Our university laboratory tests path-planning and swarm methods on groups of small wheeled robots. They share an indoor arena of 1.5 × 2.0 m. Overhead cameras identify each robot by a tag, and a computer broadcasts positions by radio at 902 to 928 MHz. The planner treats every robot as a road car, which can't turn on the spot.

Each robot carries our planning processor: a 65.5 × 30 mm module drawing 2.2 W, with two 2 × 32 pin headers at 2 mm pitch, 26 mm between their centre lines. Its network socket must stay reachable. The robot also needs a forward camera and a forward distance reading.

Students lift the robots by their sides, set them down roughly, and change cells between runs without tools. Our chargers take loose AA and AAA cells. The workshop repairs the robots itself.

The maker is a small prototype firm with printing, sheet work, turning and milling. Its suppliers cover castings, mouldings, gears, circuit boards, springs, extrusions, heat treatment and plating.

| Need | Target or limit |
|---|---|
| Volume | 20 a year |
| Length × width × height | 120 × 60 × 90 mm at most |
| Mass with cells | 220 g at most |
| Speed, level floor | 200 mm/s at least |
| Turning circle, at the middle of the rear wheels | 550 mm across at most |
| Step in measured wheel travel | 0.1 mm at most |
| Running time | 0.5 h at 3.8 W mean, 4.8 V nominal |
| Floor joints to pass over | 2 mm high |
| Distance reading | to 1.2 m, on obstacles 100 mm tall |
| Tag seen from above | 60 × 25 mm at least |
| Rough set-down | three times the robot's weight, upward on one wheel |

---

Positions are in mm from the floor midway between the axles: x to the tail, y to the right, z up.

**What the brief loads**

At 220 g the robot weighs 2.16 N, so a rough set-down puts 3 × 2.16 = 6.5 N on one wheel. Driving loads are far smaller. With rolling drag at 5% of the weight and a fitted tyre radius of 11.2 mm, the axle needs 0.05 × 2.16 × 11.2 = 1.2 mN m. Space is the harder problem.

**Fitting everything into the footprint**

1. **Two decks.** On one deck, the module, four AAA holders, motor, servo, two radios and wheels would take about 6,500 of the 7,200 mm² allowed, before any control electronics. I stack two circuit boards 14 mm apart.

2. **The lower board is the chassis.** A separate frame would add mass and another layer. The board is 1.2 mm FR4. Beside the servo window it narrows to a 7.3 mm strip on each side. If one strip carries all 6.5 N from its front wheel, it sees 6.5 × 9.5 / (7.3 × 1.2² / 6) = 35 MPa. Even tripled at a connector's pin hole, that is under a third of FR4's bending strength of some 350 MPa.

3. **Four AAA NiMH cells, two above the chassis board and two below.** Four in series give 4.8 V. AA cells are 14.5 mm thick, but only 14.1 mm lies between board and tray. They would also add over 50 g and break the mass limit.

**Moving like a car**

4. **One steered axle and one driven axle.** Two driven wheels could imitate a car, but then the path would depend on matching two motor speeds. With an 80 mm wheelbase and 18° of steering, the radius is 80 / tan 18° = 246 mm.

5. **The servo stands upside down through both boards.** Its case is 19.5 mm tall and can't stand under the chassis board. Inverted, its output lies on the front axle's line, beside the linkage.

6. **Knuckles, tie bar and horn.** The knuckle arms point at the middle of the rear axle, so the inner wheel turns further: about 18.5° against 17.5°. The horn's pin drives the tie bar through a slot with 0.6 mm of extra length. Fingers on the knuckles meet the front beam at 21.5°, beyond the controller's range.
   - With the whole weight on the front tyres and friction of 0.8, steering at rest takes 0.8 × 2.16 × 8.25 = 14 mN m. The servo is rated at 23 and stalls at 70.
   - Upward wheel load passes from the knuckle's top face to the chassis board. The kingpin takes only the side couple, 6.5 × 8.25 / 10.9 = 4.9 N at each end. Its head meets the board after 0.1 mm, a strain of about 0.5%, and nylon yields near 4%, so turned nylon is enough.

**Driving an axle from above the board**

7. **The gearmotor lies across the top of the chassis board.** Below it, ahead of the axle, the 24 mm body would run 5 mm into the left cell holder. Two 29-tooth gears, module 0.5, bridge 14.5 mm through a slot in the board. The motor clears the board by 0.4 mm.
   - At 4.3 V the 6 V, 290 rpm motor gives 208 rpm unloaded and 76 × 4.3 / 6 = 54 mN m at stall.
   - 200 mm/s is 170 rpm, where 54 × (1 − 170/208) = 9.9 mN m remains against the 1.2 needed.
   - Stall puts 54 / 7.25 = 7.4 N on a tooth, about 21 MPa at the root of the 2 mm wide pinion.

8. **One milled carrier holds motor and axle.** Both bearing seats and the motor's pilot are reamed in one set-up, which fixes the gear centres. A printed bracket would leave them to the print's accuracy.

9. **A solid axle without a differential.** A differential would split the axle and need more gears and bearings in the 10.2 mm between the carrier's cheeks. The price is tyre slip in turns: at the smallest radius the wheel paths differ by 42.5 / 246 = 17%. The 2 mm journals see 6.5 × 13.85 / 0.77 = 116 MPa in the set-down, perhaps three times that at their sharp shoulders, well within the 1,300 MPa or so of hardened 420 steel.

10. **The encoder sits on the axle.** Each gear's teeth are thinned by 0.04 mm, which is 0.12 mm of play at the tyre. An encoder on the motor would miss that. A 200-line wheel read in quadrature gives 70.4 / 800 = 0.088 mm.

**Seeing and being seen**

11. **Three stages of 13 mm posts carry the roof.** The distance sensor fits just below the roof's level, ahead of the front posts. With two stages its plug would leave 2.2 mm above the servo, too little for the servo's leads. The roof is bent sheet with a 68.5 × 28.4 mm tag on top. The camera stands on a small upright board under the upper board's nose.

**Opening it by hand**

12. **Clip-on side panels.** Each stands on two feet in the tray, takes the chassis board's edge between ledges and snaps round a round rear spacer. The clip should let go at about 4 N, still to be tested. The lower ledges carry the robot when it is lifted, 1.1 N on each at under 0.1 MPa.

**How the pieces are made at 20 a year**

- Carrier, beam, knuckles and tie bar: milled. Inner corners keep a cutter radius of 1.6 or 3.1 mm.
- Axle, hubs and pins: turned. The gears are also hobbed, and the axle is hardened and ground.
- Rims: printed in resin, then reamed, because a printed bore isn't true enough to run on a pin or to centre on a hub.
- Panels and sensor bracket: nylon powder prints, which allow feet, ledges and clip in one piece.
- Tray, tag plate, tag and roof: laser-cut. The roof and tag plate are then bent.
- Tyres: pressed in a simple two-part mould, 80 a year.
- Circuit boards: etched FR4, with their parts soldered on.
- Bought: motor, servo, bearings, sensors, radios, connectors, cell holders, spacers and posts.

**Power and leads**

- A resettable fuse and two transistors protect the supply, and a supervisor cuts off below 3.7 V. A converter on the upper board holds servo and distance sensor at 5 V.
- Two six-pin connectors join the decks. Servo, sensor and motor leads end in plugs. No lead crosses a moving joint.

**Assembly and service**

1. Solder the chassis board's parts and screw on the deck spacers.
2. Slide bearings and axle into the carrier, then add gear and encoder hub. Bolt the carrier under the board and fit motor and pinion.
3. Fit the centred servo. Press the front axle together on the bench, screw it under the board, and push on the horn.
4. Fix the rear wheels by their set screws.
5. Add the upper deck with its camera, then posts, module, roof, distance sensor and tag.
6. Fit the tray and cells, and swing the panels up until they clip.

For service, take off the panels, unplug the servo and undo the four screws under the spacers. The upper deck then lifts off whole.

**Check against the brief**

| Target | Verdict |
|---|---|
| 20 a year | Not costed: only the tyres need a mould |
| 120 × 60 × 90 mm | Met: about 107 × 53 × 80 mm, and 56 mm wide with the front wheels at their stops |
| 220 g | To be tested: 185 g estimated |
| 200 mm/s | Met at 4.3 V by the sums in 7; to be tested near the 3.7 V cut-off, where only 47 × (1 − 170/179) = 2.4 mN m remains |
| Turning circle 550 mm | To be tested: 492 mm by geometry, but the solid rear axle resists turning and makes the front tyres slip; past 550 mm, the 18° must grow toward the stops |
| Travel step 0.1 mm | Met at the axle: 0.088 mm |
| 0.5 h at 3.8 W, 4.8 V | Met on rated capacity: 3.8 W / 4.4 V = 0.86 A, and 0.8 Ah / 0.86 A = 0.9 h |
| 2 mm floor joints | To be tested: the panels' feet are lowest and clear them at 2.4 mm, but the rear tyres need a friction of about 0.7 to climb a joint; if they slip, they need softer rubber |
| Distance to 1.2 m | To be tested in the arena: the sensor is made for 0.2 to 1.5 m. Nearer obstacles read as farther away; if the laboratory needs them, a short-range sensor must be added |
| Tag 60 × 25 mm | Met: 68.5 × 28.4 mm |
| Three times the weight on one wheel | To be tested: axle and board stresses are low, but bearings and pressed and glued joints need a drop test |
| Cells without tools | Met as drawn: panels and cells come out by hand. The clips' wear over many changes is to be tested |
| Module and network socket | Met: the module plugs in, and its socket opens to the tail. Its temperature at 2.2 W, without a fan, has still to be measured |
| Radio, 902 to 928 MHz | To be tested: the radios cover the band, but one aerial lies folded between the lower cells, under the chassis board, and must move if reception is poor |
| Forward camera | Met: nothing stands ahead of its lens |

Weak spots I accept:
- Rear tyre slip in turns disturbs the travel reading; the overhead cameras correct it.
- The distance sensor looks out at 66 mm and misses lower objects, which are left to the camera.
- The front bearings are plain, and nothing in the drive is sealed against dust.
- There is no stop button, only a software enable and the main switch.

design.py (build123d, millimetres) builds the pieces and their assembly, and ends with product, the parts list, where each made piece names the folder of its shop programs. Part 1 of 3:

FILE: design.py
"""Micro car for swarm experiments: rear drive, front steering, two stacked circuit boards. The nose points to -x."""
from math import acos, asin, atan, cos, degrees, pi, radians, sin, tan

from build123d import *


UP = (Align.CENTER, Align.CENTER, Align.MIN)
DOWN = (Align.CENTER, Align.CENTER, Align.MAX)
SIDES = (-1, 1)  # left, right

# Threads: pitch and clearance hole by diameter
PITCH = {1.6: 0.35, 2: 0.4, 2.5: 0.45, 3: 0.5}
CLEAR = {1.6: 1.8, 2: 2.2, 2.5: 2.7, 3: 3.2}
LEAD_IN = 0.3  # chamfer on pins and bores

# Wheels
WHEELBASE = 80
FRONT_X, REAR_X = -WHEELBASE / 2, WHEELBASE / 2
TYRE_D, TYRE_W, TYRE_SHOULDER = 22, 7.5, 1.3
TYRE_STRETCH, RIM_BEAD = 0.6, 0.4  # stretch on the diameter; a bead on the rim keeps the tyre from walking off
AXLE_Z = TYRE_D / 2
WHEEL_Y = 17.5  # inner face
RIM_D, RIM_WALL = 14.8, 0.8
SPOKES, SPOKE_W, SPOKE_Z, SPOKE_T = 10, 0.6, 3.2, 3.2
SPOKE_FORK_R, SPOKE_FORK_ANGLE = 4.2, 9
HUB_D, HUB_TOP, HUB_CAP_D, HUB_CAP_H = 4.8, 6.6, 3.4, 0.7
FRONT_HUB_Z = 2.1  # the knuckle reaches into the wheel
HUB_PLAY, STUB_PLAY = 0.15, 0.04  # at each end of the front hub, and in its reamed bore
REAR_SEAT_Z, REAR_BORE = 2.4, 3.45  # the rear rim's seat on its wheel hub, and its reamed bore
DOG_Y, DOG_H, DOG_PLAY = 2.1, 1.2, 0.1  # a dog on the rear rim lies on a flat of the wheel hub

# Decks and posts
BOARD_T = 1.2
CHASSIS_TOP = 19.5
CHASSIS_Z = CHASSIS_TOP - BOARD_T
SPACER_L, POST_L, POST_STAGES, POST_AF, POST_M, POST_STUD = 14, 13, 3, 4.5, 2.5, 5
POST_CORNER_R = POST_AF / 2 / cos(pi / 6)
REAR_SPACER_D = 4.5  # round, so that the panel's clip fits however it is turned
UPPER_Z = CHASSIS_TOP + SPACER_L
UPPER_TOP = UPPER_Z + BOARD_T
ROOF_Z = UPPER_TOP + POST_STAGES * POST_L
FRONT_POST, REAR_POST = (-27.3, 15.3), (46.4, 14)
FRONT_POSTS = [(FRONT_POST[0], s * FRONT_POST[1]) for s in SIDES]
REAR_POSTS = [(REAR_POST[0], s * REAR_POST[1]) for s in SIDES]
POSTS = FRONT_POSTS + REAR_POSTS
NOSE_X, TAIL_X, BOARD_CORNER = -51.7, 50, 1
CHASSIS_EDGE = [(NOSE_X, 12.8), (-45, 13.6), (-41.3, 16.3), (-38.7, 16.3), (-35.3, 13.2), (-30.5, 13.2), (-28.4, 18.4), (-24.2, 25), (30, 25), (30, 16.9), (TAIL_X, 16.9)]
UPPER_EDGE = [(NOSE_X, 11.6), (-44, 13.6), (-40.2, 15.5), (-31.8, 15.7), (-25.3, 22.8), (TAIL_X, 22.8)]
NOSE_SLIT = 2.4
GEAR_SLOT = (28.6, 43.5, 6, 13)  # x and y limits
PINION_WAY = 12  # from the slot to the right edge

# Steering
STEER = 18
STEER_STOP = 21.5
KINGPIN_Y = 13
PIN_HOLE, PIN_PLAY = 2.5, 0.06  # kingpins, link pins and stub axles run in this hole
SEAT_HOLE, SEAT_PRESS = 2, 0.06  # and are pressed into this one
BARB_L, BARB_GROOVE_W, BARB_DEPTH = 0.5, 0.4, 0.15  # a barb at each pin's tip, behind which the acetal closes
KINGPIN_HOLE = 3.6  # in the chassis board: the kingpins' heads pass it from below, and locate the front axle
END_PLAY = 0.1
KINGPIN_HEAD_D, KINGPIN_PROUD = 3.4, 1
ARM_L, ARM_EYE_R, ARM_H = 10.5, 2.5, 4
ARM_ANGLE = degrees(atan(KINGPIN_Y / WHEELBASE))  # the arms point at the middle of the rear axle
ARM_DX, ARM_DY = ARM_L * cos(radians(ARM_ANGLE)), ARM_L * sin(radians(ARM_ANGLE))
KNUCKLE_R, KNUCKLE_BOSS_H, KNUCKLE_FILLET = 2.8, 7, 1.6
KNUCKLE_REACH = WHEEL_Y + FRONT_HUB_Z - HUB_PLAY - KINGPIN_Y
STUB_SHANK, STUB_HOLE_DEPTH = 3.4, 3.5
FINGER_L, FINGER_R = 6.5, 1.5
TIE_BAR_T, TIE_BAR_W, TIE_EYE_R, TIE_SLOT_PLAY = 1.5, 3.5, 2.8, 0.6
LINK_SHANK, LINK_HEAD_D, LINK_HEAD_H = 2.4, 3.6, 0.6

# Undertray and side panels
SHELL_T, TRAY_Z = 1, 3.2
TRAY_TOP = TRAY_Z + SHELL_T
PANEL_Y = 25.5  # inner face
TRAY_TAIL = [(22, 14), (43.5, 14)]  # a skid under gear and code wheel
TRAY_EDGE = [(NOSE_X, 12.3), (-25.6, 12.3), (-23.4, 14), (-22.6, PANEL_Y + SHELL_T), (22, PANEL_Y + SHELL_T), *TRAY_TAIL]
TRAY_NOTCH_X, TRAY_NOTCH_W = 35, 3.8  # the gear runs in it
PANEL_TABS, PANEL_TAB_L, TAB_PLAY = (-11, 13), 10, 0.25
LEDGE_PLAY = 0.2
PANEL_FRONT, PANEL_REAR, PANEL_LOW, PANEL_HIGH = -21.3, 49.7, CHASSIS_Z - LEDGE_PLAY, 32.2
PANEL_WAVE, PANEL_WAVE_R, PANEL_NOSE_R = (3.3, 12.3), 13, 2.5
ARCH_X, ARCH_TOP, ARCH_R = 38.5, 19.7, 16.5

# Each panel stands in the tray on two feet, takes the chassis board's edge between two ledges, and clips to the rear spacer; it swings off by hand for the cells
FOOT_L, FOOT_W, FOOT_T, FOOT_PEG = 8, 4.9, 1.2, 1.8
FOOT_PEG_Y = PANEL_Y - FOOT_W + FOOT_T / 2
LEDGE_W, LEDGE_T, LEDGE_LAND, LEDGE_LEAD = 3, 1.9, 1.2, 1
LOWER_LEDGE_X, UPPER_LEDGE_X = (-18.5, 24), (15, 24)
SNAP_Z, SNAP_H, SNAP_T, SNAP_BARB, SNAP_SLIT, SNAP_PLAY, SNAP_ROOT = 22.8, 5.5, 1.5, 0.7, 1, 0.1, 1.4
SNAP_CHEEK_T, SNAP_CHEEK, SNAP_TIP = 1.3, 1.2, 3.9  # the last two: past the spacer's axis
SNAP_RETURN = 35  # the barb's back, from the way it is pulled: it lets go at about 4 N, and doesn't lock itself
PANEL_RIB_T, PANEL_RIB_H, PANEL_SWING = 1.1, 7.2, 25

# Front beam
BEAM_T, BEAM_LUG_R, BEAM_CORNER, BEAM_FILLET = 3, 2.5, 1.6, 3.1
BEAM_TOP = TRAY_TOP + BEAM_T
PILLAR_X, PILLAR_Y, PILLAR_L, PILLAR_W = -48.4, 7.5, 5.2, 6
BEAM_SCREWS = [(PILLAR_X, s * PILLAR_Y) for s in SIDES]
KNUCKLE_Z = BEAM_TOP + END_PLAY
KNUCKLE_H = CHASSIS_Z - END_PLAY - KNUCKLE_Z
TIE_BAR_Z = KNUCKLE_Z + ARM_H + END_PLAY
FINGER_ANGLE = degrees(asin((FRONT_X - PILLAR_X - PILLAR_L / 2 - FINGER_R) / FINGER_L)) - STEER_STOP

# Servo: it stands upside down, its ears on the chassis board
SERVO_L, SERVO_W, SERVO_AX, SERVO_DOWN = 20, 11, 5.5, 17
SERVO_GROMMET_R, SERVO_GROMMET_T = 2.9, 1.8
SERVO_UP, SERVO_COLLAR, SERVO_SPLINE_D, SERVO_SPLINE_H = 2.5, 2.8, 3.9, 3
SERVO_EARS, SERVO_EAR_W, SERVO_EAR_T, SERVO_HOLES = 29.6, 7, 1.2, 26
SERVO_MID = SERVO_L / 2 - SERVO_AX
SERVO_SCREWS = [(FRONT_X + SERVO_MID + s * SERVO_HOLES / 2, 0) for s in SIDES]
SERVO_ROOM = 0.4  # all round, in the boards' windows
HORN_T = 2
HORN_TOP = CHASSIS_TOP - (KNUCKLE_Z + ARM_H) + HORN_T

# Rear drive
MODULE, PINION_TEETH, GEAR_TEETH, BACKLASH = 0.5, 29, 29, 0.04
CENTRES, MOTOR_ANGLE = MODULE * (PINION_TEETH + GEAR_TEETH) / 2, 16  # the motor lies 0.4 above the chassis board
MOTOR_X, MOTOR_Z = REAR_X - CENTRES * sin(radians(MOTOR_ANGLE)), AXLE_Z + CENTRES * cos(radians(MOTOR_ANGLE))
MOTOR_W, MOTOR_H, MOTOR_GEARS, MOTOR_CAN, MOTOR_SCREWS = 12, 10, 9, 15, 9  # N20 gearmotor
MOTOR_SHAFT_D, MOTOR_SHAFT_L, MOTOR_FLAT, MOTOR_BOSS_D, MOTOR_TERMINALS = 3, 10, 2.5, 4, 8
AXLE_D, AXLE_FLAT, AXLE_FLAT_Y, AXLE_MIDDLE_D, AXLE_SHOULDER_L, SLIP = 2, 1.7, 11.5, 4, 0.6, 0.02
BEARING_D, BEARING_W, BEARING_FLANGE_D, BEARING_FLANGE_T, BEARING_RING_D = 5, 2.5, 6.2, 0.6, 2.9  # MF52
FLANGE_RECESS_D = 6.5
CARRIER_HALF, CARRIER_CHEEK, CARRIER_FRAME_T, CARRIER_LUG_W, CARRIER_FILLET = 8.6, 3.5, 4, 8.4, 3.1
CARRIER_SCREW_X, CARRIER_SCREW_Y, CARRIER_END = (26.3, 47), 6, 2.6
CARRIER_SCREWS = [(CARRIER_SCREW_X[0], -CARRIER_SCREW_Y)] + [(x, CARRIER_SCREW_Y) for x in CARRIER_SCREW_X]  # the main switch has the fourth corner
TOWER_T, TOWER_W, TOWER_OVER, TOWER_SINK_D, MOTOR_PILOT = 1.6, 13.8, 4.5, 3.1, 4.1
MOTOR_Y = CARRIER_HALF - TOWER_T
TAP_DEPTH, TAP_DRILL_DEPTH = 5.6, 6.6
TRAY_SCREWS = BEAM_SCREWS + [(CARRIER_SCREW_X[0], 0)]
# Axle shoulder, inner ring, gear or encoder hub, and wheel hub each butt on the one before; the outer rings float between their flanges by the end play
COLLAR_Y = CARRIER_HALF + END_PLAY / 2  # the bearings' outer faces
AXLE_SHOULDER_Y = COLLAR_Y - BEARING_W
COLLAR_NOSE, GEAR_W, PINION_W, GEAR_HUB_D, PINION_HUB_D, GEAR_HUB_L = 0.3, 2.4, 2, 6.5, 7.5, 3.4  # the pinion's teeth end inboard of the module socket's tails
GEAR_Y = COLLAR_Y + COLLAR_NOSE  # gear and code wheel end inboard of the rear spacers' screws, which come out past them
WHEEL_HUB_Y, WHEEL_CAP_Y = GEAR_Y + GEAR_W + GEAR_HUB_L, WHEEL_Y + HUB_TOP + HUB_PLAY + HUB_CAP_H
WHEEL_HUB_L, WHEEL_SPIGOT = WHEEL_CAP_Y - WHEEL_HUB_Y, WHEEL_CAP_Y - WHEEL_Y - REAR_SEAT_Z
WHEEL_BORE_DEPTH, WHEEL_DRILL_DEPTH = 5.3, 5.9
AXLE_HALF = WHEEL_HUB_Y + WHEEL_BORE_DEPTH - LEAD_IN
SET_SCREW_M, SET_SCREW_L = 2, 2.5
CODE_D, CODE_BORE, CODE_T, CODE_SPIGOT = 12.6, 4, 0.1, GEAR_W
CODE_Y = -(GEAR_Y + CODE_SPIGOT - CODE_T)
FORK_X, FORK_L, FORK_W, FORK_H = 32.8, 6.8, 5.4, 9.8

# Cells
CELL_D, CELL_L, CELL_PIP = 10.3, 44.3, 1.2  # IEC R03
HOLDER_X, HOLDER_Y, HOLDER_L, HOLDER_W, HOLDER_FLOOR, HOLDER_END, HOLDER_TAB = 2.3, 18, 50, 12, 1, 1.5, 1.3  # its rear rivet stays 1.2 from the tyre, which grows 0.2 on its rim
HOLDER_LIP = 3.2  # from the cell's axis to the floor's open edge
CLIP_X, CLIP_W, CLIP_T, CLIP_OVER = 15, 6, 0.7, 2.5
BAY_D = 10.6  # for the largest IEC R03 cell
CELL_Z, BAY_Z = HOLDER_FLOOR + CELL_D / 2, HOLDER_FLOOR + BAY_D / 2
CELL_X = HOLDER_L / 2 - HOLDER_END - 0.8 - CELL_L  # the minus end, in the holder

# Connectors, radios and camera
DECK_X, DECK_Y, DECK_PITCH, DECK_PINS, DECK_PIN, DECK_HOLE = -38.4, 8.1, 2.54, 6, 0.64, 1
DECK_SOCKET_H = 11.05
DECK_PLACES = [(DECK_X, s * DECK_Y) for s in SIDES]
JTAG_AT, JTAG_PINS, JTAG_SIZE = (35, -18.6), 7, (16.7, 6, 6.3)  # Xilinx 14-way cable; a nut driver passes between it and the post
DEBUG_AT, DEBUG_PINS, DEBUG_SIZE = (-3, 18.6), 5, (12.7, 5.1, 5.6)  # Arm Cortex 10-way cable, for the chassis board's controller
PROBE_Y, PROBE_COUNT, PROBE_HOLE = -18.4, 21, 0.5  # a row of probe holes beside the module's left socket
FINE_PITCH, FINE_PIN, FINE_HOLE = 2, 0.5, 0.8
PLUG_PITCH, PLUG_W, PLUG_H, PLUG_OUT = 1.25, 3, 3.2, 1.2
SERVO_PLUG_AT, SENSOR_PLUG_AT, MOTOR_PLUG_AT = (-39.9, 11.7), (-33.2, 11.7), (20.5, -7)
SWITCH_AT, SWITCH_PEG_X, SWITCH_PEG_PITCH, SWITCH_PEG = (47.6, -2.4), 0.33, 3, 0.9  # PCM12 slide switch
SWITCH_SIZE, SWITCH_FACE, SLIDER_SIZE, SLIDER_Z, SWITCH_TRAVEL = (2.6, 6.7, 1.4), 1.6, (3, 1.3, 0.8), 0.7, 1.5
RADIO_SIZE, RADIO_X = (23.8, 20.3, 3), -5
AERIAL_HOLE, UPPER_AERIAL_AT, CHASSIS_AERIAL_AT = 0.9, (7, 19.5), (10, 9.5)
CAMERA_BOARD_T, CAMERA_BOARD_HALF, CAMERA_BOARD_Z = 0.8, 11.5, (20.1, 33.3)
CAMERA_Z, CAMERA_SIDE, CAMERA_BASE, CAMERA_H = 27.4, 6, 1.8, 4.5
ANGLE_Y, ANGLE_PITCH, ANGLE_PINS, ANGLE_PIN, ANGLE_HOLE = 7, 1.27, 5, 0.4, 0.65
ANGLE_X, ANGLE_Z = -48.9, 30.2  # the inner row, on the upper board and on the camera board

# Processor module
FPGA_X, FPGA_L, FPGA_W, FPGA_T, FPGA_PINS, FPGA_ROW_Y = 10.6, 65.5, 30, 1.6, 32, 13
SOCKET_H, SOCKET_DEPTH, SOCKET_GRIP, FPGA_BAR_H, FPGA_TIPS = 3.2, 2.2, 0.03, 2.4, 4
SOCKET_TAIL = 2.8  # solder tails of a 2 mm pin socket
FPGA_Z = UPPER_TOP + 7.1
JACK_X, JACK_SIZE = 27.2, (20, 16, 13)  # RJ45, from the module's middle

# Range sensor
SENSOR_X, SENSOR_Z = -34.3, 66.7  # middle of its back
SENSOR_W, SENSOR_H, SENSOR_BODY, SENSOR_DEPTH = 29.5, 13, 7.6, 21.6
SENSOR_HOLES, SENSOR_EAR_R, SENSOR_EAR_T = 37, 3.75, 1.5
HOOD_W, HOOD_H, HOOD_DROP = 10.5, 11.2, 0.4
SENSOR_PLUG_X, SENSOR_PLUG_Z = -7.1, -15
BRACKET_T, SADDLE_W, SADDLE_DEPTH = 1.6, 4.6, 0.9
SADDLES = [(-7.9, -2.8), (2.8, ROOF_Z - SENSOR_Z)]  # below and above the nuts; the upper ones stop under the roof
TIE_W, TIE_T, TIE_HEAD = 2.5, 1, (5, 3.6, 4.7)  # cable tie 2.5 x 100
TIE_Z, TIE_PLAY = sum(SADDLES[0]) / 2, 1  # in the width and the height of its tunnel

# Roof and tag
ROOF_T, ROOF_BEND_R, ROOF_SLOPE, ROOF_KNEE_X = 0.5, 0.5, 3.5, 41.5
ROOF_L, ROOF_HALF, ROOF_NECK_L, ROOF_NECK_HALF = 74, 15.3, 8.4, 12.4
ROOF_PAD_L, ROOF_PAD_HALF, ROOF_FOOT_L, ROOF_FOOT_HALF, ROOF_RELIEF = 8.5, 16.5, 8, 17.6, 0.8
SKIRT_ANGLE, SKIRT_W, SKIRT_L, SKIRT_TAPER = 35, 3.5, 62, 16
EAR_H, EAR_OUT, EAR_TIP = 2.5, 4, 0.8  # the ears' points are blunted, so that they don't cut
ROOF_WALL = ROOF_L * sin(radians(ROOF_SLOPE)) - 2 * ROOF_BEND_R - ROOF_T
ROOF_FOOT_X = ROOF_KNEE_X - ROOF_L * cos(radians(ROOF_SLOPE))
TAG_PLATE_T, TAG_PLATE_L, TAG_PLATE_BEND_R = 0.5, 74.8, 10
TAG_T, TAG_L, TAG_W, TAG_GAP = 0.3, 68.5, 28.4, 0.6
# The cameras read number and heading by two black patches: x, y, length, width
TAG_CODE = [(-61.6, 0, 6.8, 16.4), (-20.5, -4, 6.8, 6)]


def mirrored(half):
    """A closed outline from its right half, nose to tail."""
    return [(x, -y) for x, y in half] + half[::-1]


def row(count, pitch):
    return [(k - (count - 1) / 2) * pitch for k in range(count)]


def double_row(count, at=(0, 0), pitch=FINE_PITCH):
    """Pin places of a two-row strip."""
    return [(at[0] + x, at[1] + y) for x in row(count, pitch) for y in row(2, pitch)]


def keyed_rows(count, pitch, at=(0, 0)):
    """Pin places of a shrouded header by their numbers: the odd row lies beside the key, on +y."""
    return double_row(count, at, pitch)[::-1]


def corners_near(sketch, points):
    return [sketch.vertices().sort_by_distance((*p, 0))[0] for p in points]


def inner_corners(face):
    """The sharp corners that a cutter has to round."""
    ring = lambda v: sum(face.is_inside((v.X + 0.2 * cos(k * pi / 18 + 0.01), v.Y + 0.2 * sin(k * pi / 18 + 0.01), 0)) for k in range(36))
    return [v for v in face.vertices() if ring(v) > 19]


def lead_in_hole(diameter):
    """A through hole with a chamfer at its mouth."""
    CounterSinkHole(diameter / 2, diameter / 2 + LEAD_IN, counter_sink_angle=90)


DECK_HOLES = [(x + dx, y) for x, y in DECK_PLACES for dx in row(DECK_PINS, DECK_PITCH)]
ANGLE_YS = [s * ANGLE_Y + y for s in SIDES for y in row(ANGLE_PINS, ANGLE_PITCH)]
FPGA_PIN_PLACES = [p for s in SIDES for p in double_row(FPGA_PINS, (0, s * FPGA_ROW_Y))]
PROBE_HOLES = [(FPGA_X + x, PROBE_Y) for x in row(FPGA_PINS, FINE_PITCH)[:PROBE_COUNT]]


# ---------------------------------------------------------------- circuit boards

def chassis_outline():
    x0, x1, y0, y1 = GEAR_SLOT
    with BuildSketch() as outline:
        Polygon(*mirrored(CHASSIS_EDGE), align=None)
        fillet(outline.vertices(), BOARD_CORNER)
        with Locations((FRONT_X + SERVO_MID, 0)):
            RectangleRounded(SERVO_L + 2 * SERVO_ROOM, SERVO_W + 2 * SERVO_ROOM, BOARD_CORNER, mode=Mode.SUBTRACT)
        with Locations(((x0 + x1) / 2, (y0 + y1) / 2)):
            RectangleRounded(x1 - x0, y1 - y0, BOARD_CORNER, mode=Mode.SUBTRACT)
        with Locations(CHASSIS_EDGE[-2]):
            Rectangle(PINION_WAY, PINION_WAY, align=(Align.MIN, Align.CENTER), mode=Mode.SUBTRACT)
    return outline.sketch


def make_chassis_board():
    with BuildPart() as board:
        extrude(chassis_outline(), BOARD_T)
        with Locations(*POSTS):
            Hole(CLEAR[POST_M] / 2)
        with Locations(*BEAM_SCREWS, *SERVO_SCREWS, *CARRIER_SCREWS):
            Hole(CLEAR[2] / 2)
        with Locations(*[(FRONT_X, s * KINGPIN_Y) for s in SIDES]):
            Hole(KINGPIN_HOLE / 2)
        with Locations(*DECK_HOLES):
            Hole(DECK_HOLE / 2)
        with Locations(CHASSIS_AERIAL_AT):
            Hole(AERIAL_HOLE / 2)
        with Locations(*[(SWITCH_AT[0] + SWITCH_PEG_X, SWITCH_AT[1] + y) for y in row(2, SWITCH_PEG_PITCH)]):
            Hole(SWITCH_PEG / 2)
    return board.part


def upper_outline():
    with BuildSketch() as outline:
        Polygon(*mirrored(UPPER_EDGE), align=None)
        with Locations((FRONT_X + SERVO_MID, 0)):
            Rectangle(SERVO_L + 2 * SERVO_ROOM, SERVO_W + 2 * SERVO_ROOM, mode=Mode.SUBTRACT)
        with Locations((NOSE_X, 0)):
            Rectangle(2 * (FRONT_X - NOSE_X), NOSE_SLIT, mode=Mode.SUBTRACT)
        fillet(outline.vertices(), BOARD_CORNER)
    return outline.sketch


def make_upper_board():
    with BuildPart() as board:
        extrude(upper_outline(), BOARD_T)
        with BuildSketch():
            with Locations(*POSTS):
                Circle(CLEAR[POST_M] / 2)
            with Locations(*DECK_HOLES):
                Circle(DECK_HOLE / 2)
            with Locations(*[(FPGA_X + x, y) for x, y in FPGA_PIN_PLACES], *keyed_rows(JTAG_PINS, FINE_PITCH, JTAG_AT)):
                Circle(FINE_HOLE / 2)
            with Locations(*PROBE_HOLES):
                Circle(PROBE_HOLE / 2)
            with Locations(*[(ANGLE_X + k * ANGLE_PITCH, y) for k in (0, 1) for y in ANGLE_YS], *keyed_rows(DEBUG_PINS, ANGLE_PITCH, DEBUG_AT)):
                Circle(ANGLE_HOLE / 2)
            with Locations(UPPER_AERIAL_AT):
                Circle(AERIAL_HOLE / 2)
        extrude(amount=BOARD_T, mode=Mode.SUBTRACT)
    return board.part


def camera_outline():
    """Seen from the front, about the lens."""
    low, high = CAMERA_BOARD_Z
    with BuildSketch() as outline:
        with Locations((0, (low + high) / 2 - CAMERA_Z)):
            RectangleRounded(2 * CAMERA_BOARD_HALF, high - low, BOARD_CORNER / 2)
    return outline.sketch


def make_camera_board():
    with BuildPart() as board:
        extrude(camera_outline(), CAMERA_BOARD_T)
        with Locations(*[(y, ANGLE_Z - CAMERA_Z - k * ANGLE_PITCH) for k in (0, 1) for y in ANGLE_YS]):
            Hole(ANGLE_HOLE / 2)
    return board.part


# ---------------------------------------------------------------- wheels

def tyre_seat(diameter):
    with BuildPart() as seat:
        Cylinder(diameter / 2, TYRE_W, align=UP)
        with Locations((0, 0, TYRE_W / 2)):
            Torus(diameter / 2, RIM_BEAD)
    return seat.part


def make_tyre():
    with BuildPart() as tyre:
        Cylinder(TYRE_D / 2, TYRE_W, align=UP)
        fillet(tyre.edges().filter_by(GeomType.CIRCLE), TYRE_SHOULDER)
        add(tyre_seat(RIM_D - TYRE_STRETCH), mode=Mode.SUBTRACT)
    return tyre.part


def spoke_pattern():
    """Ten spokes, each forked toward the barrel."""
    tip_r = (RIM_D - RIM_WALL) / 2
    with BuildSketch() as spoke:
        SlotCenterPoint((SPOKE_FORK_R * 0.7, 0), (SPOKE_FORK_R, 0), SPOKE_W)
        for s in SIDES:
            tip = Vector(tip_r, 0).rotate(Axis.Z, s * SPOKE_FORK_ANGLE)
            SlotCenterPoint((tip + Vector(SPOKE_FORK_R, 0)) / 2, tip, SPOKE_W)
    with BuildSketch() as pattern:
        with PolarLocations(0, SPOKES):
            add(spoke.sketch)
    return pattern.sketch


def rim_blank(hub_from):
    with BuildPart() as rim:
        add(tyre_seat(RIM_D))
        chamfer(rim.edges().filter_by(GeomType.CIRCLE).sort_by(Axis.Z)[0], LEAD_IN)
        Hole(RIM_D / 2 - RIM_WALL)
        extrude(Plane.XY.offset(SPOKE_Z) * spoke_pattern(), SPOKE_T, dir=(0, 0, 1))
        with Locations((0, 0, hub_from)):
            Cylinder(HUB_D / 2, HUB_TOP - hub_from, align=UP)
    return rim.part


def make_front_rim():
    with BuildPart() as rim:
        add(rim_blank(FRONT_HUB_Z))
        with Locations((0, 0, HUB_TOP)):
            lead_in_hole(PIN_HOLE)
    return rim.part


def make_rear_rim():
    with BuildPart() as rim:
        add(rim_blank(REAR_SEAT_Z))
        with Locations((0, 0, SPOKE_Z)):
            Cylinder(GEAR_HUB_D / 2, SPOKE_Z - REAR_SEAT_Z + DOG_H, align=DOWN)  # seat and dog
        with Locations((0, -DOG_Y, REAR_SEAT_Z)):
            Box(GEAR_HUB_D, GEAR_HUB_D, DOG_H, align=(Align.CENTER, Align.MIN, Align.MAX), mode=Mode.SUBTRACT)
        Hole(REAR_BORE / 2)
    return rim.part


# ---------------------------------------------------------------- steering

def beam_plan():
    """A bar under the two pillars, and an arm to each kingpin; open in the middle, for a driver on the horn's screw."""
    with BuildSketch() as plan:
        with Locations((PILLAR_X, 0)):
            RectangleRounded(PILLAR_L, 2 * PILLAR_Y + PILLAR_W, BEAM_CORNER)
        for s in SIDES:
            root, lug = Vector(PILLAR_X, s * PILLAR_Y), Vector(FRONT_X, s * KINGPIN_Y)
            SlotCenterPoint((root + lug) / 2, lug, 2 * BEAM_LUG_R)
        fillet(inner_corners(plan.face()), BEAM_FILLET)
    return plan.sketch


def pillar_plan():
    with BuildSketch() as plan:
        with Locations(*BEAM_SCREWS):
            RectangleRounded(PILLAR_L, PILLAR_W, BEAM_CORNER)
    return plan.sketch


def make_front_beam():
    height = CHASSIS_Z - TRAY_TOP
    with BuildPart() as beam:
        extrude(beam_plan(), BEAM_T, dir=(0, 0, 1))
        extrude(pillar_plan(), height)
        with Locations(*BEAM_SCREWS):
            Hole(1.6 / 2)
            Cylinder(2 / 2, TAP_DEPTH, align=UP, mode=Mode.SUBTRACT)  # M2, for the tray
        with Locations(*[(x, y, height) for x, y in BEAM_SCREWS]):
            Cylinder(2 / 2, TAP_DEPTH, align=DOWN, mode=Mode.SUBTRACT)  # M2, for the board
        with Locations(*[(FRONT_X, s * KINGPIN_Y) for s in SIDES]):
            Hole(SEAT_HOLE / 2)
    return beam.part


def knuckle_boss_plan(side):
    with BuildSketch() as plan:
        Circle(KNUCKLE_R)
        with Locations((0, side * KNUCKLE_REACH / 2)):
            Rectangle(2 * KNUCKLE_R, KNUCKLE_REACH)
    return plan.sketch


def knuckle_plan(side):
    """Boss for the wheel, steering arm to the rear, stop finger inward."""
    eye = Vector(ARM_DX, -side * ARM_DY)
    finger = Vector(-FINGER_L * sin(radians(FINGER_ANGLE)), -side * FINGER_L * cos(radians(FINGER_ANGLE)))
    with BuildSketch() as plan:
        add(knuckle_boss_plan(side))
        SlotCenterPoint(eye / 2, eye, 2 * ARM_EYE_R)
        SlotCenterPoint(finger / 2, finger, 2 * FINGER_R)
        offset(amount=KNUCKLE_FILLET)
        offset(amount=-KNUCKLE_FILLET)  # leaves the cutter's radius in the inner corners
    return plan.sketch


def make_right_knuckle():
    with BuildPart() as knuckle:
        extrude(knuckle_plan(1), ARM_H, dir=(0, 0, 1))
        extrude(knuckle_boss_plan(1), KNUCKLE_BOSS_H, dir=(0, 0, 1))
        Cylinder(KNUCKLE_R, KNUCKLE_H, align=UP)
        with Locations((0, 0, KNUCKLE_H)):
            lead_in_hole(PIN_HOLE)
        with Locations((ARM_DX, -ARM_DY)):
            Hole(SEAT_HOLE / 2)
        with Locations(Plane((0, KNUCKLE_REACH, AXLE_Z - KNUCKLE_Z), z_dir=(0, 1, 0))):
            Cylinder(SEAT_HOLE / 2, STUB_HOLE_DEPTH, align=DOWN, mode=Mode.SUBTRACT)
    return knuckle.part


def make_left_knuckle():
    with BuildPart() as knuckle:
        add(mirror(make_right_knuckle(), Plane.XZ, mode=Mode.PRIVATE))
    return knuckle.part


# Shouldered pins: length of shank, journal diameter, length of journal, head diameter, head height, chamfer of the head
PIN_D = PIN_HOLE - PIN_PLAY
KINGPIN = (BEAM_T - 0.2, PIN_D, CHASSIS_Z + END_PLAY - BEAM_TOP, KINGPIN_HEAD_D, BOARD_T - END_PLAY + KINGPIN_PROUD, 0.6)
STUB_AXLE = (STUB_SHANK, PIN_HOLE - STUB_PLAY, HUB_TOP - FRONT_HUB_Z + 2 * HUB_PLAY, HUB_CAP_D, HUB_CAP_H, 0.2)
LINK_PIN = (LINK_SHANK, PIN_D, TIE_BAR_T + 2 * END_PLAY, LINK_HEAD_D, LINK_HEAD_H, 0.2)
HORN_PIN = (LINK_SHANK, PIN_D, TIE_BAR_T + 2 * END_PLAY, PIN_D, LINK_HEAD_H, 0.4)  # no wider at its head: it enters the tie bar's slot from below


def shouldered_pin(shank, journal_d, journal, head_d, head_h, edge):
    """The shoulder lies on z = 0, the pressed shank below it."""
    seat_r = (SEAT_HOLE + SEAT_PRESS) / 2
    with BuildPart() as pin:
        Cylinder(seat_r, shank - BARB_L - BARB_GROOVE_W, align=DOWN)
        Cylinder(seat_r - BARB_DEPTH, shank - BARB_L, align=DOWN)
        with Locations((0, 0, -shank)):
            Cone(seat_r - LEAD_IN, seat_r, BARB_L, align=UP)
        Cylinder(journal_d / 2, journal, align=UP)
        with Locations((0, 0, journal)):
            Cylinder(head_d / 2, head_h, align=UP)
        chamfer(pin.edges().group_by(Axis.Z)[-1], edge)
    return pin.part


def make_kingpin():
    return shouldered_pin(*KINGPIN)


def make_stub_axle():
    return shouldered_pin(*STUB_AXLE)


def make_link_pin():
    return shouldered_pin(*LINK_PIN)


def make_horn_pin():
    return shouldered_pin(*HORN_PIN)


TIE_BAR_EYES = [(0, s * (KINGPIN_Y - ARM_DY)) for s in SIDES]


def tie_bar_plan():
    with BuildSketch() as plan:
        Rectangle(TIE_BAR_W, 2 * (KINGPIN_Y - ARM_DY))
        with Locations(*TIE_BAR_EYES):
            Circle(TIE_EYE_R)
        SlotCenterToCenter(TIE_SLOT_PLAY, 2 * TIE_EYE_R)
        fillet(inner_corners(plan.face()), KNUCKLE_FILLET)
    return plan.sketch


def make_tie_bar():
    with BuildPart() as bar:
        extrude(tie_bar_plan(), TIE_BAR_T, dir=(0, 0, 1))
        with Locations(*TIE_BAR_EYES):
            Hole(PIN_HOLE / 2)
        with BuildSketch():
            SlotCenterToCenter(TIE_SLOT_PLAY, PIN_HOLE)
        extrude(amount=TIE_BAR_T, mode=Mode.SUBTRACT)
    return bar.part


# ---------------------------------------------------------------- rear drive

CARRIER_FRONT, CARRIER_REAR = CARRIER_SCREW_X[0] - CARRIER_END, CARRIER_SCREW_X[1] + CARRIER_END
CARRIER_WINDOW = (CARRIER_SCREW_X[0] + CARRIER_END + 0.6, CARRIER_SCREW_X[1] - CARRIER_END)
CARRIER_STEP_X = CARRIER_SCREW_X[0] + CARRIER_END  # behind the leg the left side steps back to its bearing's flange, clear of the encoder fork


def carrier_side(tower=True):
    """Seen from the side, x and z: frame, leg for the tray, bearing lug, which backs the tray's tail, and the motor's tower."""
    with BuildSketch() as side:
        with Locations((CARRIER_FRONT, CHASSIS_Z)):
            Rectangle(CARRIER_REAR - CARRIER_FRONT, CARRIER_FRAME_T, align=(Align.MIN, Align.MAX))
            Rectangle(2 * CARRIER_END, CHASSIS_Z - TRAY_TOP, align=(Align.MIN, Align.MAX))
        with Locations((REAR_X, TRAY_TOP)):
            Rectangle(CARRIER_LUG_W, CHASSIS_Z - TRAY_TOP, align=(Align.CENTER, Align.MIN))
        fillet(corners_near(side, [(REAR_X + x, TRAY_TOP) for x in row(2, CARRIER_LUG_W)]), CARRIER_FILLET)
        fillet(inner_corners(side.face()), CARRIER_FILLET)
        if tower:
            with Locations((MOTOR_X, CHASSIS_Z)):
                Rectangle(TOWER_W, MOTOR_Z + TOWER_OVER - CHASSIS_Z, align=(Align.CENTER, Align.MIN))
            fillet(side.vertices().group_by(Axis.Y)[-1], CARRIER_FILLET)
    return side.sketch


def carrier_window():
    with BuildSketch() as window:
        with Locations((sum(CARRIER_WINDOW) / 2, 0)):
            RectangleRounded(CARRIER_WINDOW[1] - CARRIER_WINDOW[0], 2 * (CARRIER_HALF - CARRIER_CHEEK), CARRIER_FILLET)
    return window.sketch


def make_rear_carrier():
    right = Plane.XZ.offset(-CARRIER_HALF)
    with BuildPart() as carrier:
        extrude(right * carrier_side(tower=False), 2 * CARRIER_HALF, dir=(0, -1, 0))
        extrude(right * carrier_side(), TOWER_T, dir=(0, -1, 0))
        extrude(carrier_window(), CHASSIS_Z, mode=Mode.SUBTRACT)
        with Locations((CARRIER_STEP_X, -CARRIER_HALF, 0)):
            Box(CARRIER_REAR - CARRIER_STEP_X, BEARING_FLANGE_T, CHASSIS_Z, align=Align.MIN, mode=Mode.SUBTRACT)
        with Locations(Plane((REAR_X, CARRIER_HALF, AXLE_Z), z_dir=(0, 1, 0))):
            Hole(FLANGE_RECESS_D / 2, BEARING_FLANGE_T)
        with Locations(*[Plane((REAR_X, s * (CARRIER_HALF - BEARING_FLANGE_T), AXLE_Z), z_dir=(0, s, 0)) for s in SIDES]):
            CounterSinkHole(BEARING_D / 2, BEARING_D / 2 + LEAD_IN / 2, CARRIER_CHEEK + CARRIER_FILLET, 90)  # MF52 bearing seats, H7
        with Locations(Plane((MOTOR_X, CARRIER_HALF, MOTOR_Z), x_dir=(1, 0, 0), z_dir=(0, 1, 0))):
            Hole(MOTOR_PILOT / 2)  # N20 face: pilot boss and two M1.6
            with GridLocations(MOTOR_SCREWS, 0, 2, 1):
                CounterSinkHole(CLEAR[1.6] / 2, TOWER_SINK_D / 2, counter_sink_angle=90)
        with Locations(*[(x, y, CHASSIS_Z) for x, y in CARRIER_SCREWS]):
            Hole(2 / 2, TAP_DEPTH)  # M2
            Hole(1.6 / 2, TAP_DRILL_DEPTH)
        with Locations((*TRAY_SCREWS[-1], TRAY_TOP)):
            Cylinder(2 / 2, TAP_DEPTH, align=UP, mode=Mode.SUBTRACT)  # M2
            Cylinder(1.6 / 2, TAP_DRILL_DEPTH, align=UP, mode=Mode.SUBTRACT)
    return carrier.part


def make_rear_axle():
    with BuildPart() as axle:
        Cylinder((AXLE_D - SLIP / 2) / 2, 2 * AXLE_HALF)
        chamfer(axle.edges().filter_by(GeomType.CIRCLE), LEAD_IN)
        Cylinder(BEARING_RING_D / 2, 2 * AXLE_SHOULDER_Y)  # the shoulders bear on the inner rings only
        Cylinder(AXLE_MIDDLE_D / 2, 2 * (AXLE_SHOULDER_Y - AXLE_SHOULDER_L))
        with Locations(*[(0, AXLE_FLAT, s * (AXLE_HALF + AXLE_FLAT_Y) / 2) for s in SIDES]):
            Box(AXLE_D, AXLE_D, AXLE_HALF - AXLE_FLAT_Y, mode=Mode.SUBTRACT)  # flats for set screws and wheels
    return axle.part


def gear_plan(teeth):
    """Involute teeth of 20 degrees, one on +x."""
    pitch_r, angle = MODULE * teeth / 2, radians(20)
    base_r, root_r, tip_r = pitch_r * cos(angle), pitch_r - 1.25 * MODULE, pitch_r + MODULE
    involute = lambda a: tan(a) - a
    half = lambda r: (pi * MODULE / 2 - BACKLASH) / (2 * pitch_r) + involute(angle) - involute(acos(min(base_r / r, 1)))
    flank = lambda r, s: (r * cos(half(r)), s * r * sin(half(r)))
    with BuildSketch() as tooth:
        with BuildLine():
            for s in SIDES:
                Line(flank(root_r - 0.1, s), flank(base_r, s))
                ThreePointArc(flank(base_r, s), flank(pitch_r, s), flank(tip_r, s))
            ThreePointArc(flank(tip_r, -1), (tip_r, 0), flank(tip_r, 1))
            Line(flank(root_r - 0.1, -1), flank(root_r - 0.1, 1))
        make_face()
    with BuildSketch() as plan:
        Circle(root_r)
        with PolarLocations(0, teeth):
            add(tooth.sketch)
    return plan.sketch


def set_screw_seat(bore, z):
    """Where a set screw on +y enters the bore."""
    return Plane((0, bore / 4, z), z_dir=(0, 1, 0))


PINION_SCREW_Z = PINION_W + GEAR_HUB_L / 2
GEAR_SCREW_Z = COLLAR_NOSE + GEAR_W + GEAR_HUB_L / 2
CODE_SCREW_Z = COLLAR_NOSE + CODE_SPIGOT + GEAR_HUB_L / 2
WHEEL_SCREW_Z = WHEEL_HUB_L - GEAR_HUB_L / 2


def make_pinion():
    with BuildPart() as pinion:
        extrude(gear_plan(PINION_TEETH), PINION_W, dir=(0, 0, 1))
        Cylinder(PINION_HUB_D / 2, PINION_W + GEAR_HUB_L, align=UP)
        with Locations(Rot(180, 0, 0), (0, 0, PINION_W + GEAR_HUB_L)):
            lead_in_hole(MOTOR_SHAFT_D)
        with Locations(set_screw_seat(MOTOR_SHAFT_D, PINION_SCREW_Z)):
            Cylinder(SET_SCREW_M / 2, PINION_HUB_D, align=UP, mode=Mode.SUBTRACT)
    return pinion.part


def make_axle_gear():
    with BuildPart() as gear:
        Cylinder(BEARING_RING_D / 2, COLLAR_NOSE, align=UP)  # bears on the inner ring only
        extrude(Plane.XY.offset(COLLAR_NOSE) * gear_plan(GEAR_TEETH), GEAR_W, dir=(0, 0, 1))
        with Locations((0, 0, COLLAR_NOSE)):
            Cylinder(GEAR_HUB_D / 2, GEAR_W + GEAR_HUB_L, align=UP)
        with Locations((0, 0, COLLAR_NOSE + GEAR_W + GEAR_HUB_L)):
            lead_in_hole(AXLE_D)
        with Locations(set_screw_seat(0, GEAR_SCREW_Z)):
            Cylinder(SET_SCREW_M / 2, GEAR_HUB_D, align=UP, mode=Mode.SUBTRACT)
    return gear.part


def make_encoder_hub():
    with BuildPart() as hub:
        Cylinder(BEARING_RING_D / 2, COLLAR_NOSE, align=UP)  # bears on the inner ring only
        with Locations((0, 0, COLLAR_NOSE)):
            Cylinder((CODE_BORE - SLIP) / 2, CODE_SPIGOT, align=UP)
        chamfer(hub.edges().filter_by(GeomType.CIRCLE).group_by(Axis.Z)[1].sort_by(SortBy.RADIUS)[-1], LEAD_IN)
        with Locations((0, 0, COLLAR_NOSE + CODE_SPIGOT)):
            Cylinder(GEAR_HUB_D / 2, GEAR_HUB_L, align=UP)
        with Locations((0, 0, COLLAR_NOSE + GEAR_HUB_L + CODE_SPIGOT)):
            lead_in_hole(AXLE_D)
        with Locations(set_screw_seat(0, CODE_SCREW_Z)):
            Cylinder(SET_SCREW_M / 2, GEAR_HUB_D, align=UP, mode=Mode.SUBTRACT)
    return hub.part


def make_wheel_hub():
    """Its cap, on z = 0, shows in the middle of the rear rim; the set screw lies inboard of the tyre."""
    with BuildPart() as hub:
        Cylinder(HUB_CAP_D / 2, WHEEL_SPIGOT, align=UP)
        chamfer(hub.edges().group_by(Axis.Z)[0], LEAD_IN)
        with Locations((0, 0, WHEEL_HUB_L)):
            Cylinder(GEAR_HUB_D / 2, WHEEL_HUB_L - WHEEL_SPIGOT, align=DOWN)
            CounterSinkHole(AXLE_D / 2, AXLE_D / 2 + LEAD_IN, WHEEL_BORE_DEPTH, 90)
            Hole(AXLE_D / 2 - 0.1, WHEEL_DRILL_DEPTH)  # the drill runs on past the reamer
        with Locations((0, DOG_PLAY - DOG_Y, WHEEL_SPIGOT)):
            Box(GEAR_HUB_D, GEAR_HUB_D, DOG_H + 2 * DOG_PLAY, align=(Align.CENTER, Align.MAX, Align.MIN), mode=Mode.SUBTRACT)  # flat for the rim's dog
        with Locations(set_screw_seat(0, WHEEL_SCREW_Z)):
            Cylinder(SET_SCREW_M / 2, GEAR_HUB_D, align=UP, mode=Mode.SUBTRACT)
    return hub.part


# ---------------------------------------------------------------- tray, panels, roof, tag, bracket

def tray_outline():
    with BuildSketch() as outline:
        Polygon(*mirrored(TRAY_EDGE), align=None)
        with Locations((TRAY_NOTCH_X, GEAR_Y + GEAR_W / 2)):
            Rectangle(TYRE_D, TRAY_NOTCH_W, align=(Align.MIN, Align.CENTER), mode=Mode.SUBTRACT)
        fillet(outline.vertices(), SHELL_T * 0.8)
        with Locations(*[(x, s * (PANEL_Y + SHELL_T)) for x in PANEL_TABS for s in SIDES]):
            Rectangle(PANEL_TAB_L + 2 * TAB_PLAY, 2 * SHELL_T, mode=Mode.SUBTRACT)
        with Locations(*[(x, s * FOOT_PEG_Y) for x in PANEL_TABS for s in SIDES]):
            Rectangle(FOOT_L + 2 * TAB_PLAY, FOOT_T + 2 * TAB_PLAY, mode=Mode.SUBTRACT)
        with Locations(*TRAY_SCREWS):
            Circle(CLEAR[2] / 2 + 0.1, mode=Mode.SUBTRACT)
    return outline.sketch


def make_undertray():
    with BuildPart() as tray:
        extrude(tray_outline(), SHELL_T, dir=(0, 0, 1))
    return tray.part


def panel_outline():
    """Seen from the side, x and z."""
    wave = [(PANEL_WAVE[0], PANEL_LOW), (PANEL_WAVE[1], PANEL_HIGH)]
    with BuildSketch() as outline:
        Polygon((PANEL_FRONT, TRAY_TOP), (ARCH_X, TRAY_TOP), (ARCH_X, ARCH_TOP), (PANEL_REAR, ARCH_TOP), (PANEL_REAR, PANEL_HIGH), *wave[::-1], (PANEL_FRONT, PANEL_LOW), align=None)
        fillet(corners_near(outline, wave), PANEL_WAVE_R)
        fillet(corners_near(outline, [(PANEL_FRONT, PANEL_LOW)]), PANEL_NOSE_R)
        with Locations((ARCH_X, ARCH_TOP - ARCH_R)):
            Circle(ARCH_R, mode=Mode.SUBTRACT)
        with Locations(*[(x, TRAY_TOP) for x in PANEL_TABS]):
            Rectangle(PANEL_TAB_L, 2 * SHELL_T)
    return outline.sketch


def add_rib(profile, start, end):
    """A section in y and z, from the right panel's inner face, drawn along x."""
    extrude(Face(Wire.make_polygon([(start, PANEL_Y + y, z) for y, z in profile])), end - start, dir=(1, 0, 0))


def ledge(z, way):
    """Its land lies at z, its body toward way; the tip falls away as a lead-in."""
    return [(0, z), (-LEDGE_LAND, z), (-LEDGE_W, z + way * LEDGE_LEAD), (-LEDGE_W, z + way * LEDGE_T), (0, z + way * LEDGE_T)]


def clip_plan():
    """About the spacer's axis: a strut that the spacer backs, and a finger that snaps round it."""
    reach, root = PANEL_Y - REAR_POST[1], PANEL_REAR - REAR_POST[0]
    seat, barb = REAR_SPACER_D / 2 + SNAP_PLAY, REAR_SPACER_D / 2 - SNAP_BARB
    cheek, back = seat + SNAP_CHEEK_T, seat + SNAP_T
    slit_start, slit_end = Vector(seat - SNAP_SLIT / 2, 0), Vector(root - SNAP_T - SNAP_SLIT / 2, reach - SNAP_ROOT - SNAP_SLIT / 2)
    a = radians(SNAP_RETURN)
    with BuildSketch() as plan:
        Polygon((-cheek, reach), (-cheek, -SNAP_CHEEK), (SNAP_T / 2 - cheek, -SNAP_CHEEK), (-seat, 0), (seat * cos(a), -seat * sin(a)), (barb, (barb * cos(a) - seat) / sin(a)),
                (back - SNAP_T * 0.8, -SNAP_TIP), (back, -SNAP_TIP), (back, 0), (root, slit_end.Y), (root, reach), align=None)
        Circle(seat, mode=Mode.SUBTRACT)
        SlotCenterPoint((slit_start + slit_end) / 2, slit_end, SNAP_SLIT, mode=Mode.SUBTRACT)
    return plan.sketch


def make_right_panel():
    toe, heel, sole, instep = -FOOT_W, FOOT_T - FOOT_W, TRAY_TOP - FOOT_PEG, TRAY_TOP + FOOT_T
    foot = [(0, TRAY_TOP), (heel, TRAY_TOP), (heel, sole + LEAD_IN), (heel - LEAD_IN, sole), (toe + LEAD_IN, sole), (toe, sole + LEAD_IN), (toe, instep), (-FOOT_T, instep), (0, instep + FOOT_T)]
    with BuildPart() as panel:
        extrude(Plane.XZ.offset(-PANEL_Y) * panel_outline(), SHELL_T, dir=(0, 1, 0))
        for x in PANEL_TABS:
            add_rib(foot, x - FOOT_L / 2, x + FOOT_L / 2)
        add_rib(ledge(CHASSIS_Z - LEDGE_PLAY, -1), *LOWER_LEDGE_X)  # carries the car when it is lifted by its sides
        add_rib(ledge(CHASSIS_TOP + LEDGE_PLAY, 1), *UPPER_LEDGE_X)
        add_rib([(0, SNAP_Z), (-PANEL_RIB_T, SNAP_Z), (-PANEL_RIB_T, SNAP_Z + PANEL_RIB_H), (0, SNAP_Z + PANEL_RIB_H + PANEL_RIB_T)], UPPER_LEDGE_X[0], REAR_POST[0])  # stiffens the tail
        extrude(Pos(*REAR_POST, SNAP_Z) * clip_plan(), SNAP_H, dir=(0, 0, 1))
        chamfer(panel.edges().filter_by(Axis.X).group_by(Axis.Y)[0].sort_by(Axis.Z)[-1], LEDGE_LEAD)  # the finger's tip swings in under the upper board
    return panel.part


def make_left_panel():
    with BuildPart() as panel:
        add(mirror(make_right_panel(), Plane.XZ, mode=Mode.PRIVATE))
    return panel.part


def add_leg(plane, outline, thickness):
    """A flat part of a bent sheet, its underside on the plane."""
    extrude(plane * Face(Wire.make_polygon([(*p, 0) for p in outline])), thickness, dir=plane.z_dir)


def add_bend(edge, start, end, angle, thickness=ROOF_T, radius=ROOF_BEND_R):
    """A bend along the edge's x axis, the sheet running on toward its y; positive folds up. Gives the plane of the next leg."""
    axis = Axis(edge.from_local_coords((0, 0, thickness + radius if angle > 0 else -radius)), edge.x_dir * (1 if angle > 0 else -1))
    revolve(edge * Face(Wire.make_polygon([(start, 0, 0), (end, 0, 0), (end, 0, thickness), (start, 0, thickness)])), axis, abs(angle))
    turned = lambda v: v.rotate(Axis((0, 0, 0), axis.direction), abs(angle))
    return Plane(axis.position + turned(edge.origin - axis.position), edge.x_dir, turned(edge.z_dir))


def edge_of(plane, x, y, turn):
    """An edge at x, y of a leg; its y axis is the leg's, turned by so much."""
    return Plane(plane.location * Location((x, y, 0), (0, 0, turn)))


def flared(half, neck, start, end):
    """A leg that leaves its bend neck wide and steps out to half."""
    return [(-neck, 0), (neck, 0), (neck, start), (half, start), (half, end), (-half, end), (-half, start), (-neck, start)]


ROOF_TOP = mirrored([(-ROOF_L, ROOF_NECK_HALF), (ROOF_NECK_L - ROOF_L, ROOF_NECK_HALF), (ROOF_NECK_L - ROOF_L, ROOF_HALF), (0, ROOF_HALF)])
ROOF_SKIRT = [(-SKIRT_L, 0), (-ROOF_RELIEF, 0), (-ROOF_RELIEF, SKIRT_W), (SKIRT_TAPER - SKIRT_L, SKIRT_W), (-SKIRT_L, 1)]
ROOF_PAD = flared(ROOF_PAD_HALF, ROOF_HALF, ROOF_RELIEF, ROOF_PAD_L)
ROOF_PAD_SKIRT = [(ROOF_RELIEF, 0), (ROOF_PAD_L, 0), (ROOF_PAD_L + 1, SKIRT_W), (ROOF_RELIEF, SKIRT_W)]
ROOF_FRONT = [(-ROOF_NECK_HALF, 0), (ROOF_NECK_HALF, 0), (ROOF_NECK_HALF, ROOF_WALL), (-ROOF_NECK_HALF, ROOF_WALL)]
ROOF_FOOT = flared(ROOF_FOOT_HALF, ROOF_NECK_HALF, ROOF_RELIEF, ROOF_FOOT_L)
ROOF_EAR = [(ROOF_RELIEF, 0), (ROOF_FOOT_L, 0), (ROOF_FOOT_L + EAR_OUT, EAR_H - EAR_TIP), (ROOF_FOOT_L + EAR_OUT, EAR_H), (-EAR_TIP, EAR_H), (-EAR_TIP, EAR_H - EAR_TIP)]
ROOF_PAD_HOLES = [(y, x - ROOF_KNEE_X) for x, y in REAR_POSTS]
ROOF_FOOT_HOLES = [(y, x - ROOF_FOOT_X) for x, y in FRONT_POSTS]
ROOF_HOLE = 2.9


def handed(outline, way):
    return [(way * x, y) for x, y in outline]


def add_flange(edge, outline, angle):
    """A bend and its leg, whose outline starts with the two ends of the bend."""
    leg = add_bend(edge, outline[0][0], outline[1][0], angle)
    add_leg(leg, outline, ROOF_T)
    return leg

def make_roof():
    """The sloping top lies on z = 0, its rear edge on x = 0."""
    with BuildPart() as roof:
        add_leg(Plane.XY, ROOF_TOP, ROOF_T)
        pad = add_flange(edge_of(Plane.XY, 0, 0, -90), ROOF_PAD, ROOF_SLOPE)
        front = add_flange(edge_of(Plane.XY, -ROOF_L, 0, 90), ROOF_FRONT, -90 - ROOF_SLOPE)
        foot = add_flange(edge_of(front, 0, ROOF_WALL, 0), ROOF_FOOT, -90)
        for s in SIDES:
            add_flange(edge_of(Plane.XY, 0, s * ROOF_HALF, 90 - s * 90), handed(ROOF_SKIRT, s), -SKIRT_ANGLE)
            add_flange(edge_of(pad, s * ROOF_PAD_HALF, 0, -s * 90), handed(ROOF_PAD_SKIRT, -s), -SKIRT_ANGLE)
            add_flange(edge_of(foot, s * ROOF_FOOT_HALF, 0, -s * 90), handed(ROOF_EAR, -s), -90)
        for leg, holes in ((pad, ROOF_PAD_HOLES), (foot, ROOF_FOOT_HOLES)):
            with Locations(*[leg.location * Pos(x, y) for x, y in holes]):
                Cylinder(ROOF_HOLE / 2, ROOF_T, align=UP, mode=Mode.SUBTRACT)
    return roof.part


TAG_PLATE_KNEE = (TAG_PLATE_BEND_R + TAG_PLATE_T - ROOF_BEND_R) * tan(radians(ROOF_SLOPE / 2))  # its bend starts so far ahead of the roof's
TAG_PLATE_TOP = mirrored([(-TAG_PLATE_L, ROOF_HALF), (-TAG_PLATE_KNEE, ROOF_HALF)])
TAG_PLATE_PAD = flared(ROOF_PAD_HALF + 0.3, ROOF_HALF, ROOF_RELIEF, ROOF_PAD_L - 0.5)
TAG_PLATE_HOLES = [(x, y - TAG_PLATE_KNEE) for x, y in ROOF_PAD_HOLES]


def make_tag_plate():
    with BuildPart() as plate:
        add_leg(Plane.XY, TAG_PLATE_TOP, TAG_PLATE_T)
        pad = add_bend(edge_of(Plane.XY, -TAG_PLATE_KNEE, 0, -90), -ROOF_HALF, ROOF_HALF, ROOF_SLOPE, TAG_PLATE_T, TAG_PLATE_BEND_R)
        add_leg(pad, TAG_PLATE_PAD, TAG_PLATE_T)
        with Locations(*[pad.location * Pos(x, y) for x, y in TAG_PLATE_HOLES]):
            Cylinder(ROOF_HOLE / 2, TAG_PLATE_T, align=UP, mode=Mode.SUBTRACT)
    return plate.part


def tag_outline():
    with BuildSketch() as outline:
        with Locations((-TAG_GAP, 0)):
            Rectangle(TAG_L, TAG_W, align=(Align.MAX, Align.CENTER))
        for x, y, length, width in TAG_CODE:
            with Locations((x, y)):
                Rectangle(length, width, mode=Mode.SUBTRACT)
    return outline.sketch


def make_identity_tag():
    with BuildPart() as tag:
        extrude(tag_outline(), TAG_T)
    return tag.part


POST_DX = FRONT_POST[0] - SENSOR_X  # from the sensor's back to the posts


def make_sensor_bracket():
    """Its front lies on x = 0, the sensor's axis on z = 0."""
    with BuildPart() as bracket:
        with BuildSketch(Plane.YZ):
            SlotCenterToCenter(SENSOR_HOLES, 2 * SENSOR_EAR_R)
            RectangleRounded(SENSOR_W, SENSOR_H, 1)
            for low, high in SADDLES:
                with Locations((0, (low + high) / 2)):
                    Rectangle(2 * FRONT_POST[1] + SADDLE_W, high - low)
            with GridLocations(SENSOR_HOLES, 0, 2, 1):
                Circle(CLEAR[3] / 2 + 0.1, mode=Mode.SUBTRACT)
        extrude(amount=BRACKET_T)
        for low, high in SADDLES:
            with BuildSketch(Plane.XY.offset(low)):  # round seats take the posts by their corners, however these are turned
                with Locations(*[(0, y) for _, y in FRONT_POSTS]):
                    Rectangle(POST_DX - POST_CORNER_R + SADDLE_DEPTH, SADDLE_W, align=(Align.MIN, Align.CENTER))
                with Locations(*[(POST_DX, y) for _, y in FRONT_POSTS]):
                    Circle(POST_CORNER_R, mode=Mode.SUBTRACT)
            extrude(amount=high - low)
        with Locations(*[(BRACKET_T + (TIE_T + TIE_PLAY) / 2, y, TIE_Z) for _, y in FRONT_POSTS]):
            Box(TIE_T + TIE_PLAY, SADDLE_W, TIE_W + TIE_PLAY, mode=Mode.SUBTRACT)  # tunnels for the ties
    return bracket.part


# ---------------------------------------------------------------- bought: fasteners

def screw(d, length, head_d, head_h, crown):
    with BuildPart() as part:
        Cylinder(d / 2, length, align=DOWN)
        chamfer(part.edges().group_by(Axis.Z)[0], 0.12 * d)
        Cylinder(head_d / 2, head_h, align=UP)
        fillet(part.edges().group_by(Axis.Z)[-1], crown)
        with Locations((0, 0, head_h)):
            for turn in (0, 90):  # cross recess
                Box(0.5 * head_d, 0.2 * d, 0.55 * head_h, rotation=(0, 0, turn), align=DOWN, mode=Mode.SUBTRACT)
    return part.part


def make_deck_screw():
    return screw(2, 5, 4, 1.6, 0.85)


def make_beam_screw():
    return screw(2, 6, 4, 1.6, 0.85)


def make_roof_screw():
    return screw(POST_M, 6, 5, 2.1, 1.1)


def make_sensor_screw():
    return screw(3, 6, 5.6, 2.4, 1.25)


def make_tray_screw():
    return screw(2, 5, 4, 0.6, 0.25)


def make_post_screw():
    return screw(POST_M, 5, 4, 0.6, 0.25)


def make_motor_screw():
    with BuildPart() as part:
        Cylinder(1.6 / 2, 3, align=DOWN)
        Cone(1.6 / 2, TOWER_SINK_D / 2, (TOWER_SINK_D - 1.6) / 2, align=DOWN)
        for turn in (0, 90):
            Box(1.6, 0.35, 0.5, rotation=(0, 0, turn), align=DOWN, mode=Mode.SUBTRACT)
    return part.part


def make_set_screw():
    with BuildPart() as part:
        Cylinder(SET_SCREW_M / 2, SET_SCREW_L, align=DOWN)
        chamfer(part.edges().group_by(Axis.Z)[0], 0.24)
        with BuildSketch():
            RegularPolygon(0.9 / 2, 6, major_radius=False)
        extrude(amount=-1, mode=Mode.SUBTRACT)
    return part.part


def hexagon(flats, length):
    with BuildPart() as bar:
        Cylinder(0.59 * flats, length, align=UP)
        chamfer(bar.edges().filter_by(GeomType.CIRCLE), 0.08 * flats)
        with BuildSketch():
            RegularPolygon(flats / 2, 6, major_radius=False, rotation=30)
        extrude(amount=length, mode=Mode.INTERSECT)
    return bar.part


def nut(d, flats, height):
    with BuildPart() as part:
        add(hexagon(flats, height), rotation=(0, 0, 30))
        Hole(d / 2)
    return part.part


def make_servo_nut():
    return nut(2, 4, 1.6)


def make_sensor_nut():
    return nut(3, 5.5, 2.4)


def make_deck_spacer():
    with BuildPart() as spacer:
        add(hexagon(POST_AF, SPACER_L))
        Hole(POST_M / 2)
    return spacer.part


def make_rear_spacer():
    with BuildPart() as spacer:
        Cylinder(REAR_SPACER_D / 2, SPACER_L, align=UP)
        chamfer(spacer.edges().filter_by(GeomType.CIRCLE), 0.15)
        Hole(POST_M / 2)
    return spacer.part


def make_post():
    with BuildPart() as part:
        add(hexagon(POST_AF, POST_L))
        with Locations((0, 0, POST_L)):
            Hole(POST_M / 2, POST_STUD + 1.5)
        Cylinder(POST_M / 2, POST_STUD, align=DOWN)
        chamfer(part.edges().group_by(Axis.Z)[0], 0.3)
    return part.part
